Hospital and research laboratories spin closed tubes and bottles in four hanging buckets on a benchtop centrifuge. They need the bare rotor that carries the buckets: a four-place swinging-bucket rotor for an existing shaft and existing buckets. Each bucket must swing freely from upright to level. One person lifts the rotor off for washing, wiping with 70% ethanol and autoclaving.

All four places are always filled and opposite buckets are matched, but users will run two full and two empty.

The maker is a metalworking shop for laboratory equipment. It can carry dedicated tooling for one part only, and one fitter assembles the rotors.

Heights are from the lower end of the shaft seat.

| Item | Target or limit |
|---|---|
| Volume | 1,500 a year |
| Top speed | 3750 rpm |
| Field at bucket floor | at least 2900 g |
| Full bucket | 1.7 kg, centre of mass 39 mm below its pivot axis |
| Bucket size | round, 116 mm across; rim 30 mm above pivot axis, floor 90 mm below |
| Bucket sockets | open downward, for 23 mm round pivots with facing ends 105 mm apart; pull acts 57.5 mm each side of bucket centre |
| Gap, bucket to rotor | at least 3 mm throughout the swing |
| Centrifuge bowl | 490 mm inside diameter, floor at -70 mm |
| Shaft | 20° included cone, 17 mm at its wide end, at +8 mm; 14 mm diameter above; drive pin needs a slot 6 mm wide, 7 mm deep |
| Tie-down nut | 24 mm flat seat at +59.5 mm; clamps with up to 5 kN |
| Bare rotor, for the autoclave tray | within 340 mm diameter, 75 mm high |
| Mass | at most 4.5 kg |
| Strength | no yielding with four full buckets, or with two full and two empty |
| Life | 20,000 runs to top speed |
| Balance | centre of mass within 0.05 mm of the spin axis |
| Cleaning | detergent, 70% ethanol, 121 °C steam |

---

**What the spin does to the pivots**

At 3750 rpm the rotor turns at 392.7 rad/s. The field target needs the bucket floor at 185 mm or more from the axis. With the floor 90 mm below the pivot, the pivot radius must be at least 95 mm.

The bowl sets the other end. A bucket's bottom corner is √(90² + 58²) = 107 mm from its pivot, and it points straight outward partway through the swing. The pivot can therefore be at most 245 − 107 = 138 mm out.

I choose 114 mm. The rim passes the straight part of the arms with about 9 mm to spare. At 104 mm that gap would fall to about 1 mm, under the limit. At 130 mm the pull would rise by a tenth.

One full bucket pulls 1.7 × 392.7² × 0.153 = 40 kN, or 20 kN on each pivot.

**Carrying eight pulls past four buckets**

| Layout | Result |
|---|---|
| Two straight bars for each opposite pair, crossing like a # | Direct tension, but each bar runs across the neighbouring buckets. The rim sweeps 65 mm inward, so even 10 mm bars, with a 3 mm gap on both faces, need a pivot radius of 139 mm. The bowl allows 138 mm |
| Four diagonal arms, each ending in a fork | Each arm runs between two buckets and serves both. Chosen |

With equal buckets, the two pulls on a fork combine to 28 kN along the arm, and opposite arms cancel at the hub. At mid height the arms taper from 24 mm wide at their roots to 12 mm at the forks.

At its root an arm has about 680 mm². Taking a quarter of the rotor's mass at 110 mm adds 18 kN, so the direct tension is 46,000 / 680 = 68 MPa. The pull runs about 3 mm above the middle of that section, which adds about 40 MPa of bending.

Unequal neighbouring buckets bend the arms sideways. With arms 12 mm wide all along, I estimate 580 MPa at their roots if the buckets locate closely on the pin ends, and 900 MPa if nothing props them. An arm that breaks lets go of full buckets at speed, so the roots are twice as wide, which costs about 0.5 kg. This quarters even the 900 MPa. With the pull along the arm, the root then sees 225 + 68 + 40 = about 330 MPa, under the 390 MPa that I allow, a third of yield.

Each pull acts outside the middle of its prong and turns the two prongs towards each other. A web across the crotch, 3.5 mm thick at its edge, props them apart at pivot height.

**Pivots that can be replaced**

| Pivot | Result |
|---|---|
| Forged in one with the yoke | A worn head scraps the yoke |
| Screwed in, M18 × 1.5 | The 16.16 mm thread root raises the bending stress by 39%, before the thread's notch effect |
| Pressed in | Full section where bending is greatest, and no play. Chosen |

The head is 23 mm in diameter and 10 mm long. Its seat is 62.5 mm from the bucket's centre, which leaves 4.5 mm beside the bucket.

The bore's mouth is rounded, so its grip starts 1.5 mm behind the seat and 6.5 mm from the pull. Bending there in the 18.04 mm shank is 20,000 × 6.5 / 576 = 226 MPa. A 14 mm shank would see 483 MPa, above my working limit of a third of yield, 390 MPa.

The shank is ground to h5 and the 18 mm bore honed to H6, giving 0.020 to 0.040 mm of interference. Treating the eye as a 36 mm ring, the loosest fit gives 82 MPa of pressure. At a friction of 0.1 it takes about 6 kN to move the pin.

A retaining ring backs up the press fit. Its body is 16.6 mm across and could enter the 18 mm bore, leaving only its lugs to catch the edge, so a 20 mm collar sits between ring and prong. If a pin creeps, the ring stops it after 0.4 mm.

**The eye is the tight spot**

The forks are 36 mm deep, which leaves 9 mm of metal above and below each bore over a 16 mm grip. Direct tension is 20,000 / 288 = 69 MPa. The pull acts 13 mm from the middle of the grip and adds 20,000 × 13 / 768 = 339 MPa. The total of about 410 MPa is past my working limit, though far from yield.

This settles the material. Annealed 316 stainless would yield, and 7075 aluminium, which yields at about 500 MPa, would have little in hand. 17-4PH stainless, aged to about 42 HRC, yields at about 1170 MPa.

**Seating on the shaft**

The cone centres the rotor. A 14 mm pilot in the top 12 mm of the hub holds it upright. Between them the bore opens to 14.4 mm, so a tilted rotor can still slide down. The slot's lips have 1.5 mm lead-ins for the drive pin.

The stub is 20 mm in diameter, so its wall round the cone is only 1.5 to 2.8 mm thick. With friction of 0.1, 5 kN of clamp gives 17,800 / (2π × 15.9) = 178 MPa of hoop tension.

**One set of dies, and the rest from bar**

A solid 259 × 259 × 66 mm blank weighs about 35 kg, and most of it would become chips. A casting risks pores in the eyes. The one set of dedicated tooling therefore goes on forging dies for the yoke.

| Piece | Count | Material | Process | What it asks of the shape |
|---|---|---|---|---|
| Yoke | 1 | Stainless 17-4PH | Forged, turned, milled, aged, ground and honed | Flat parting at pivot height, 3° draft, R4 edges, 1.5 mm stock on tops |
| Pivot pin | 8 | Stainless 17-4PH | Turned, aged, ground, passivated, blackened | Root radius, press lead-in |
| Collar | 8 | Stainless 303 | Turned, parted off, tumbled, passivated | Plain bore, broken edges |
| Retaining ring | 8 | Stainless spring steel 301 | Bought, DIN 471 14 × 1 | Groove 13.4 × 1.1 mm |

Both bores of a bucket are reamed in line. Inside the fork, the 25 mm spot-facing cutter passes the other prong with 21.5 mm to spare.

A pad under each fork is there to be ground for balance. Removing one whole pad, about 14 g at 106 mm, shifts the centre of mass by 0.35 mm.

**Assembly**

1. Gauge the yoke's bores.
2. Press a pin in from the bucket side until its head seats, backing the prong on its spot face.
3. Slide the collar over the tail from inside the fork.
4. Spring the ring into its groove, then repeat for the other seven pins.
5. Try each place with a gauge bucket, then balance and proof-spin.

**Check against the brief**

| Target | Verdict |
|---|---|
| 1,500 a year | Route chosen for it; output to be tested |
| 2900 g at 3750 rpm | Met: about 3210 g at 204 mm |
| Bucket sockets | Met: 23 mm heads, 105 mm between ends |
| 3 mm gap | Met with equal buckets: 4.5 mm at the closest place, the pin seats. With two full and two empty the arms bend sideways, so that gap is to be tested |
| Bowl | Met: bucket reaches 221 mm of 245 mm radius, and -59 mm of -70 mm |
| Shaft and nut | Nominal sizes as given; 178 MPa in the stub, under 390 MPa. Pilot and shaft are both 14 mm, so the pilot's tolerance must still be set from the shaft's |
| 340 × 75 mm | Met: 300 × 66 mm |
| 4.5 kg | Not shown yet: about 4.3 kg at nominal size. The forging's tolerance could use up the 0.2 kg left, so the heaviest yoke is to be worked out before the dies are cut |
| Four full buckets, no yielding | Met by calculation on the main sections: about 410 MPa at the eye. Local peaks, estimated at up to 720 MPa in the contact at the bore's mouth, are to be tested |
| Two full, two empty | To be tested; I estimate about 330 MPa at the arms' roots |
| 20,000 runs | To be tested |
| Balance | To be tested on each rotor; pads allow correction |
| Cleaning | Metals suit it; the black finish is to be tested in steam |

The main weakness is fatigue. The eye, the web's blend into the spot face and the pin's contacts are over a third of yield. A looser fit makes the eye's fatigue worse: I estimate a peak of 620 MPa in tension at the light end of the band. Both tolerances must be held, and only a fatigue test can give the life. The fatigue test must include unequal buckets.

design.py (build123d, millimetres) builds the pieces and their assembly, and ends with product, the parts list, where each made piece names the folder of its shop programs. Its other words: bodies: what moves as one, the first standing still; joins: how the copies of a body hold; flexible: thin and springy; order: each copy with the way it comes from, and how far; show: about six seconds of the product at work; stands: false if it is held, hung or bolted down; mounted: what a wall, door or bench holds; spins: how it spins; part_of: the larger machine; yearly: how many are made in a year; spec: the ratings, loads, sizes and flows of such a product; tolerances: datums, sizes and fits that matter, by piece.

FILE: design.py
"""Four-place swinging-bucket centrifuge rotor: a forged yoke with eight pressed-in pivot pins."""
import math
from functools import cache

from build123d import *


# Yoke: heights above the end of the stub
TOP = 66
DEPTH = 36
BOTTOM = TOP - DEPTH
PIN_Z = TOP - DEPTH / 2  # also the parting of the dies
DRAFT = 3
EDGE_R = 4
TOP_STOCK = 1.5  # the fork tops and the nut's seat are forged this much higher, then cut flat
HUB_TOP = 59.5
HUB_FLAT_R = 30
NUT_SEAT_D = 24  # faced flush with the hub
RISE = 7.5  # the arms rise from the hub at this angle
RISE_R = 40

# Yoke: outline at the parting, for the prong that points along +x
ROOT = 20.5  # from the axis to the corner between two arms
ARM_TAPER = 7.4  # on each side: an arm is 24 wide where the hub's radius ends, 12 at the fork
HUB_R = 25
NECK_R = 36
NECK_ANGLE = 15
KNEE_X = 104
KNEE_R = 20
PRONG_IN = 61
PRONG_OUT = 80
PRONG_TIP = 129.5
TIP_R = 6
CROTCH_R = 16

# Yoke: the web in each fork and the balancing pad under it, measured along the arm
WEB_EDGE = 129
WEB_T = 3.5
WEB_DRAFT = 7  # on its edge
WEB_ANGLE = 15
WEB_L = 14
WEB_W = 48
WEB_R = 4
PAD_AT = 106
PAD_D = 19
PAD_H = 6
PAD_DRAFT = 12
PAD_R = 3

# Yoke: seat on the centrifuge's drive shaft, which follows no standard
STUB_D = 20
STUB_L = 23  # turned length
STUB_R = 0.8
BOSS_D = 22  # end of the forged boss that the stub is turned from
BOSS_STOCK = 1.5
BOSS_R = 1.5
NOTCH_W = 6  # takes the shaft's drive pin
NOTCH_H = 7
NOTCH_LEAD = 1.5
MOUTH_LEAD = 0.5
CONE_D = 17  # wide end of the centring cone, and the bore below it
CONE_AT = NOTCH_H + 1  # in the unbroken ring above the notch
CONE_ANGLE = 20  # included; a greased cone lets go by itself
RELIEF_D = 14.4  # lets a tilted yoke slide down the shaft
SHAFT_D = 14  # pilot at the top of the hub, which holds the yoke upright
PILOT_L = 12
PILOT_LEAD = 1

# Yoke: pivots
PIVOT = 114
SEAT = 62.5  # machined face behind the pin head
SEAT_FROM = 94
BORE_D = 18
BORE_R = 1.5  # blended mouth, clear of the pin's root radius
SPOT = 78.5
SPOT_D = 25
SPOT_R = 2  # blends the spot face into the end of the web

# Pivot pin: the head takes a bucket's socket, which follows no standard
HEAD_D = 23
HEAD_L = 10
HEAD_R = 2
ROOT_R = 1.2
SHANK_D = BORE_D + 0.04  # press fit at its tightest
SHANK_SHORT = 0.1  # the shank ends under the spot face
LEAD_L = 0.6
LEAD_ANGLE = 20
TAIL_D = 14
TAIL_R = 0.4
TAIL_L = 2.5  # beyond the groove
TAIL_CHAMFER = 0.5
END_PLAY = 0.3  # between collar and groove
BREAK = 0.3

# Collar
COLLAR_D = 20
COLLAR_L = 6
COLLAR_BORE = TAIL_D + 0.1

# Retaining ring DIN 471 14 x 1 as it sits, sprung open from a free bore of 12.9, and its groove
RING_T = 1
RING_BACK = 2.1
RING_NECK = 1.1
RING_GAP = 1.6
LUG = 3.5
LUG_R = 1
LUG_HOLE = 1.7
LUG_ANGLE = 17
GROOVE_D = 13.4
GROOVE_W = 1.1

SWEPT_D = 2 * math.ceil(math.hypot(PRONG_TIP - TIP_R, PRONG_OUT - TIP_R) + TIP_R)
GRIP = SPOT - SEAT
GROOVE_AT = GRIP + COLLAR_L + END_PLAY
SHANK_L = GRIP - SHANK_SHORT
TAIL_END = GROOVE_AT + GROOVE_W + TAIL_L
CONE_TO = CONE_AT + (CONE_D - RELIEF_D) / 2 / math.tan(math.radians(CONE_ANGLE / 2))
PILOT_AT = HUB_TOP - PILOT_L
QUARTERS = (0, 90, 180, 270)
ON_BASE = (Align.CENTER, Align.CENTER, Align.MIN)

# Each pin's place: the origin on its seat, z through the prong into the fork
PIVOTS = [Rot(Z=a) * Pos(PIVOT, side * SEAT, PIN_Z) * Rot(X=-90 * side) for a in QUARTERS for side in (1, -1)]


def tan(degrees):
    return math.tan(math.radians(degrees))


def cross_outline():
    """The cross at the parting, from its corners and their radii."""
    slope = tan(45 + ARM_TAPER)
    neck = (PRONG_IN + ROOT * slope + KNEE_X * tan(NECK_ANGLE)) / (slope + tan(NECK_ANGLE))
    prong = [(neck, (neck - ROOT) * slope, NECK_R), (KNEE_X, PRONG_IN, KNEE_R), (PRONG_TIP, PRONG_IN, TIP_R), (PRONG_TIP, PRONG_OUT, TIP_R)]
    quarter = [(ROOT, 0, HUB_R), *prong, (PRONG_OUT, PRONG_OUT, CROTCH_R), *[(y, x, r) for x, y, r in reversed(prong)]]
    corners = [(Vector(x, y).rotate(Axis.Z, a), r) for a in QUARTERS for x, y, r in quarter]
    with BuildSketch() as outline:
        Polygon(*[corner for corner, _ in corners], align=None)
        for corner, radius in corners:
            fillet(outline.vertices().sort_by_distance(corner)[0], radius)
    return outline.sketch


@cache
def yoke_forging():
    """The yoke as it leaves the trimming die."""
    forged_top = TOP + TOP_STOCK
    crest = HUB_FLAT_R + (forged_top - HUB_TOP) / tan(RISE)
    web_root = WEB_T / 2 + WEB_L * tan(WEB_ANGLE)
    web_lip = WEB_EDGE - WEB_T / 2 * tan(WEB_DRAFT)
    with BuildPart() as body:
        # Cross, drafted both ways from the parting
        with BuildSketch(Plane.XY.offset(PIN_Z)):
            add(cross_outline())
        extrude(amount=forged_top - PIN_Z, taper=DRAFT)
        mirror(about=Plane.XY.offset(PIN_Z))
        split(bisect_by=Plane.XY.offset(BOTTOM))

        # Dished top, rounded edges
        with BuildSketch(Plane.XZ) as dish:
            Polygon((0, HUB_TOP), (HUB_FLAT_R, HUB_TOP), (crest, forged_top), (2 * PRONG_TIP, forged_top), (0, 2 * forged_top), align=None)
            fillet(dish.vertices().filter_by_position(Axis.X, HUB_FLAT_R, crest + 1), RISE_R)
        revolve(axis=Axis.Z, mode=Mode.SUBTRACT)
        flanks = body.faces().filter_by(lambda face: abs(face.normal_at().Z) < 0.1)
        fillet(set(flanks.edges()) & set((body.faces() - flanks).edges()), EDGE_R)

        # Webs, blended into the forks above and below
        with BuildSketch(*[Plane(Pos(Z=PIN_Z) * Rot(Z=a + 45) * Rot(X=90)) for a in QUARTERS]):
            Polygon((WEB_EDGE - WEB_L, -web_root), (web_lip, -WEB_T / 2), (WEB_EDGE, 0), (web_lip, WEB_T / 2), (WEB_EDGE - WEB_L, web_root), align=None)
        extrude(amount=WEB_W / 2, both=True)
        fillet(body.edges(Select.NEW).filter_by(lambda edge: abs(edge.center().Z - PIN_Z) > WEB_T / 2), WEB_R)

        # Balancing pads
        with BuildSketch(Plane.XY.offset(BOTTOM - PAD_H)):
            with PolarLocations(PAD_AT, 4, 45):
                Circle(PAD_D / 2)
        extrude(amount=PAD_H + EDGE_R, taper=-PAD_DRAFT)
        fillet(body.edges().group_by(Axis.Z)[0], PAD_R)

        # Boss under the hub
        boss_l = BOTTOM + BOSS_STOCK
        with Locations((0, 0, -BOSS_STOCK)):
            Cone(BOSS_D / 2, BOSS_D / 2 + boss_l * tan(DRAFT), boss_l, align=ON_BASE)
        fillet(body.edges(Select.LAST).filter_by(GeomType.CIRCLE), BOSS_R)

        # Stock for the nut's seat
        with Locations((0, 0, HUB_TOP)):
            Cone(NUT_SEAT_D / 2 + TOP_STOCK, NUT_SEAT_D / 2, TOP_STOCK, align=ON_BASE)
    return body.part


@cache
def make_yoke():
    # One pin bore, blended at the seat and spot-faced inside the fork
    with BuildPart() as eye:
        Cylinder(HEAD_D / 2, BORE_R, align=(Align.CENTER, Align.CENTER, Align.MAX))
        Cylinder(BORE_D / 2, GRIP, align=ON_BASE)
        fillet(eye.edges(Select.LAST).filter_by(GeomType.CIRCLE).sort_by(Axis.Z)[0], BORE_R)
        with Locations((0, 0, GRIP)):
            Cylinder(SPOT_D / 2, 2 * COLLAR_L, align=ON_BASE)
        fillet(eye.faces().filter_by(Plane.XY).sort_by(Axis.Z)[-2].outer_wire().edges(), SPOT_R)

    with BuildPart() as yoke:
        add(yoke_forging())

        # Fork tops, nut's seat and pin seats
        split(bisect_by=Plane.XY.offset(TOP), keep=Keep.BOTTOM)
        with Locations((0, 0, HUB_TOP)):
            Cylinder(NUT_SEAT_D / 2 + 2 * TOP_STOCK, TOP_STOCK, align=ON_BASE, mode=Mode.SUBTRACT)
        with PolarLocations(SEAT_FROM, 4):
            Box(PRONG_TIP, 2 * SEAT, TOP, align=(Align.MIN, Align.CENTER, Align.MIN), mode=Mode.SUBTRACT)

        # Pin bores
        with Locations(*PIVOTS):
            add(eye.part, mode=Mode.SUBTRACT)

        # Turned stub
        split(bisect_by=Plane.XY)
        with BuildSketch(Plane.XZ) as turned:
            with Locations((STUB_D / 2, 0)):
                Rectangle(STUB_D, STUB_L, align=Align.MIN)
            fillet(turned.vertices().sort_by_distance((0, STUB_L))[0], STUB_R)
        revolve(axis=Axis.Z, mode=Mode.SUBTRACT)

        # Shaft bore: mouth, centring cone, relief and pilot
        with BuildSketch(Plane.XZ):
            Polygon((0, 0), (CONE_D / 2 + MOUTH_LEAD, 0), (CONE_D / 2, MOUTH_LEAD), (CONE_D / 2, CONE_AT), (RELIEF_D / 2, CONE_TO),
                    (RELIEF_D / 2, PILOT_AT - PILOT_LEAD), (SHAFT_D / 2, PILOT_AT), (SHAFT_D / 2, HUB_TOP), (0, HUB_TOP), align=None)
        revolve(axis=Axis.Z, mode=Mode.SUBTRACT)

        # Drive notch with its lead-ins
        with BuildSketch(Plane.XZ):
            Rectangle(NOTCH_W, NOTCH_H, align=(Align.CENTER, Align.MIN))
            Trapezoid(NOTCH_W + 2 * NOTCH_LEAD, NOTCH_LEAD, 45, align=(Align.CENTER, Align.MIN))
        extrude(amount=STUB_D, both=True, mode=Mode.SUBTRACT)
    return yoke.part


def make_pivot_pin():
    with BuildPart() as pin:
        # Head
        Cylinder(HEAD_D / 2, HEAD_L, align=(Align.CENTER, Align.CENTER, Align.MAX))
        fillet(pin.edges().group_by(Axis.Z)[0], HEAD_R)
        chamfer(pin.edges().group_by(Axis.Z)[-1], BREAK)

        # Shank, with a lead-in for the press
        Cylinder(SHANK_D / 2, SHANK_L - LEAD_L, align=ON_BASE)
        fillet(pin.edges(Select.LAST).filter_by(GeomType.CIRCLE).sort_by(Axis.Z)[0], ROOT_R)
        extrude(pin.faces().sort_by(Axis.Z)[-1], LEAD_L, taper=LEAD_ANGLE)

        # Tail and ring groove
        Cylinder(TAIL_D / 2, TAIL_END, align=ON_BASE)
        fillet(pin.edges(Select.LAST).filter_by(GeomType.CIRCLE).sort_by(Axis.Z)[0], TAIL_R)
        chamfer(pin.edges().group_by(Axis.Z)[-1], TAIL_CHAMFER)
        with BuildSketch(Plane.XY.offset(GROOVE_AT)):
            Circle(HEAD_D / 2)
            Circle(GROOVE_D / 2, mode=Mode.SUBTRACT)
        extrude(amount=GROOVE_W, mode=Mode.SUBTRACT)
    return pin.part


def make_collar():
    with BuildPart() as collar:
        Cylinder(COLLAR_D / 2, COLLAR_L, align=ON_BASE)
        Hole(COLLAR_BORE / 2)
        chamfer(collar.edges().filter_by(GeomType.CIRCLE), BREAK)
    return collar.part


def make_retaining_ring():
    with BuildPart() as ring:
        with BuildSketch():
            with Locations(((RING_NECK - RING_BACK) / 2, 0)):
                Circle((GROOVE_D + RING_BACK + RING_NECK) / 2)
            with PolarLocations((GROOVE_D + LUG) / 2, 2, -LUG_ANGLE, 2 * LUG_ANGLE, endpoint=True):
                RectangleRounded(LUG, LUG, LUG_R)
                Circle(LUG_HOLE / 2, mode=Mode.SUBTRACT)
            Circle(GROOVE_D / 2, mode=Mode.SUBTRACT)
            Rectangle(GROOVE_D, RING_GAP, align=(Align.MIN, Align.CENTER), mode=Mode.SUBTRACT)
        extrude(amount=RING_T)
    return ring.part


if __name__ == "__main__":
    yoke, pin, collar, ring = make_yoke(), make_pivot_pin(), make_collar(), make_retaining_ring()
    assembly = Compound(children=[
        Location() * yoke,  # Rotor yoke-1
        *[place * pin for place in PIVOTS],  # Pivot pin
        *[place * Pos(Z=GRIP) * collar for place in PIVOTS],  # Collar
        *[place * Pos(Z=GROOVE_AT + GROOVE_W - RING_T) * Rot(Z=180) * ring for place in PIVOTS],  # Retaining ring
    ])

PIN_AXES = {n: Plane(place) for n, place in enumerate(PIVOTS, 1)}
HEADS = {n: pin.origin - pin.z_dir * HEAD_L / 2 for n, pin in PIN_AXES.items()}
OUTWARD = [Vector(1, 0, 0).rotate(Axis.Z, a) for a in QUARTERS]
PIN_LOAD = 20000  # N: half the pull of a full bucket at top speed
FLOOR_R = 204  # from the spin axis to the floor of a bucket that has swung out
SWING = 90  # a bucket's greased sockets slide this far on the pin heads
RIM_H = 30  # from the pins up to a hanging bucket's rim
ON_ARM = Vector(PAD_AT / 2, 0, PIN_Z).rotate(Axis.Z, 45)
ON_NUT = Vector(NUT_SEAT_D / 2, 0, HUB_TOP)
ON_BUCKET_RIM = Vector(PIVOT, 0, PIN_Z + RIM_H)
ON_BUCKET_FLOOR = Vector(PIVOT, 0, PIN_Z - (FLOOR_R - PIVOT))

product = {
    "name": "Four-place swinging-bucket rotor",
    "yearly": 1500,
    "part_of": "benchtop centrifuge",
    "stands": False,
    "mounted": ["Rotor yoke-1"],  # on the centrifuge's shaft, under its tie-down nut
    "pieces": {
        "Rotor yoke": {"folder": "yoke", "material": "stainless steel 17-4PH", "finish": "stainless steel"},
        "Pivot pin": {"folder": "pivot_pin", "material": "stainless steel 17-4PH", "finish": "blackened steel"},
        "Collar": {"folder": "collar", "material": "stainless steel 303", "finish": "stainless steel"},
        "Retaining ring": {"bought": "retaining ring DIN 471 14 x 1, stainless", "material": "stainless spring steel 301", "finish": "stainless steel", "flexible": True},
    },
    "bodies": {"rotor": ["Rotor yoke-1"]},  # all turns as one; each collar is captive between spot face and ring
    "joins": [
        *[[f"Pivot pin-{n}", "Rotor yoke-1", "press"] for n in PIN_AXES],  # collar and ring keep a pin from creeping out
        *[[f"Retaining ring-{n}", f"Pivot pin-{n}", "snap"] for n in PIN_AXES]],  # opened with pliers and let into the groove
    "tolerances": {  # the press fit preloads each eye against fatigue
        "Rotor yoke": {"features": [{"at": pin.origin + pin.z_dir * GRIP / 2, "size": "H6"} for pin in PIN_AXES.values()]},
        "Pivot pin": {"features": [{"at": [SHANK_D / 2, 0, SHANK_L / 2], "size": "h5"}]}},
    "spins": {"axis": [0, 0, 1], "at": [0, 0, 0]},  # with the centrifuge's shaft
    "order": [{"put": ["Rotor yoke-1"]}] + [
        {"put": [f"{piece}-{n}"], "from": way * pin.z_dir, "travel": travel}
        for n, pin in PIN_AXES.items()
        for piece, way, travel in (("Pivot pin", -1, 30), ("Collar", 1, 15), ("Retaining ring", 1, 10))],
    "show": [{"move": {"spin": 1440}, "seconds": 6}],
    "spec": {
        "size": [2 * PRONG_TIP, 2 * PRONG_TIP, TOP],
        "grams": 4300,
        "rpm": 3750,
        "rcf": 3210,  # at the floor of a bucket; buckets are separate ware
        "mates": [],  # shaft seat and pin heads are the maker's own
        "wetted": [],  # the sample stays in its tubes
        "meets": ["water", "ethanol", "autoclave"],
        "range_c": [2, 121],
        "loads": [{"on": f"Pivot pin-{n}", "newtons": PIN_LOAD, "way": OUTWARD[(n - 1) // 2], "at": at} for n, at in HEADS.items()],
        # Where the mate is a cloth, a nut or a bucket, one hand works the mate and the other holds the yoke
        "acts": [
            {"act": "wipe grease round a pin head", "mate": "cloth", "from": 0, "to": 72, "at": HEADS[1], "hold": "Rotor yoke-1", "by": ["grease"],
             "curve": [[0, 0], [2, 3], [72, 2]], "source": "guessed"},
            {"act": "lift", "mate": "bench", "from": 0, "to": 200, "grip": "Rotor yoke-1", "at": ON_ARM, "by": ["weight"],
             "curve": [[0, 0], [2, 42], [200, 42]], "source": "worked"},
            {"act": "lower onto the shaft", "mate": "drive shaft", "from": 0, "to": HUB_TOP, "grip": "Rotor yoke-1", "at": ON_ARM, "by": ["weight", "grease"],
             "curve": [[0, -42], [HUB_TOP - 1, -40], [HUB_TOP, 0]], "source": "worked"},
            {"act": "rotor fix", "mate": "tie-down nut", "from": 0, "to": 1800, "at": ON_NUT, "hold": "Rotor yoke-1", "by": ["thread of the drive shaft"],
             "curve": [[0, 30], [1770, 60], [1800, 6000]], "source": "usual values"},
            {"act": "bucket hang", "mate": "bucket", "from": 0, "to": 35, "at": ON_BUCKET_RIM, "hold": "Rotor yoke-1", "by": ["weight", "grease"],
             "curve": [[0, -17], [34, -16], [35, 0]], "source": "worked for a full bucket, guessed at 1.7 kg"},
            {"act": "tip a bucket to check its swing", "mate": "bucket", "from": 0, "to": SWING, "at": ON_BUCKET_FLOOR, "hold": "Rotor yoke-1", "by": ["weight", "grease"],
             "curve": [[0, 0], [30, 4], [60, 7], [SWING, 8]], "source": "worked at the floor of a full bucket"},
            {"act": "turn the rotor by hand", "mate": "drive shaft", "from": 0, "to": 360, "grip": "Rotor yoke-1", "at": ON_ARM, "by": ["bearings of the drive"],
             "curve": [[0, 0], [3, 40], [20, 20], [360, 20]], "source": "guessed"},
            {"act": "take a bucket off", "mate": "bucket", "from": 0, "to": 35, "at": ON_BUCKET_RIM, "hold": "Rotor yoke-1", "by": ["weight", "grease"],
             "curve": [[0, 0], [1, 18], [35, 17]], "source": "worked for a full bucket, guessed at 1.7 kg"},
            {"act": "undo the nut", "mate": "tie-down nut", "from": 0, "to": 1800, "at": ON_NUT, "hold": "Rotor yoke-1", "by": ["thread of the drive shaft"],
             "curve": [[0, 0], [3, 4500], [30, 60], [1800, 30]], "source": "usual values"},
            {"act": "draw it off the shaft", "mate": "drive shaft", "from": 0, "to": HUB_TOP, "grip": "Rotor yoke-1", "at": ON_ARM, "by": ["weight", "grease"],
             "curve": [[0, 0], [1, 50], [2, 43], [HUB_TOP, 42]], "source": "worked"},
        ],
    },
}
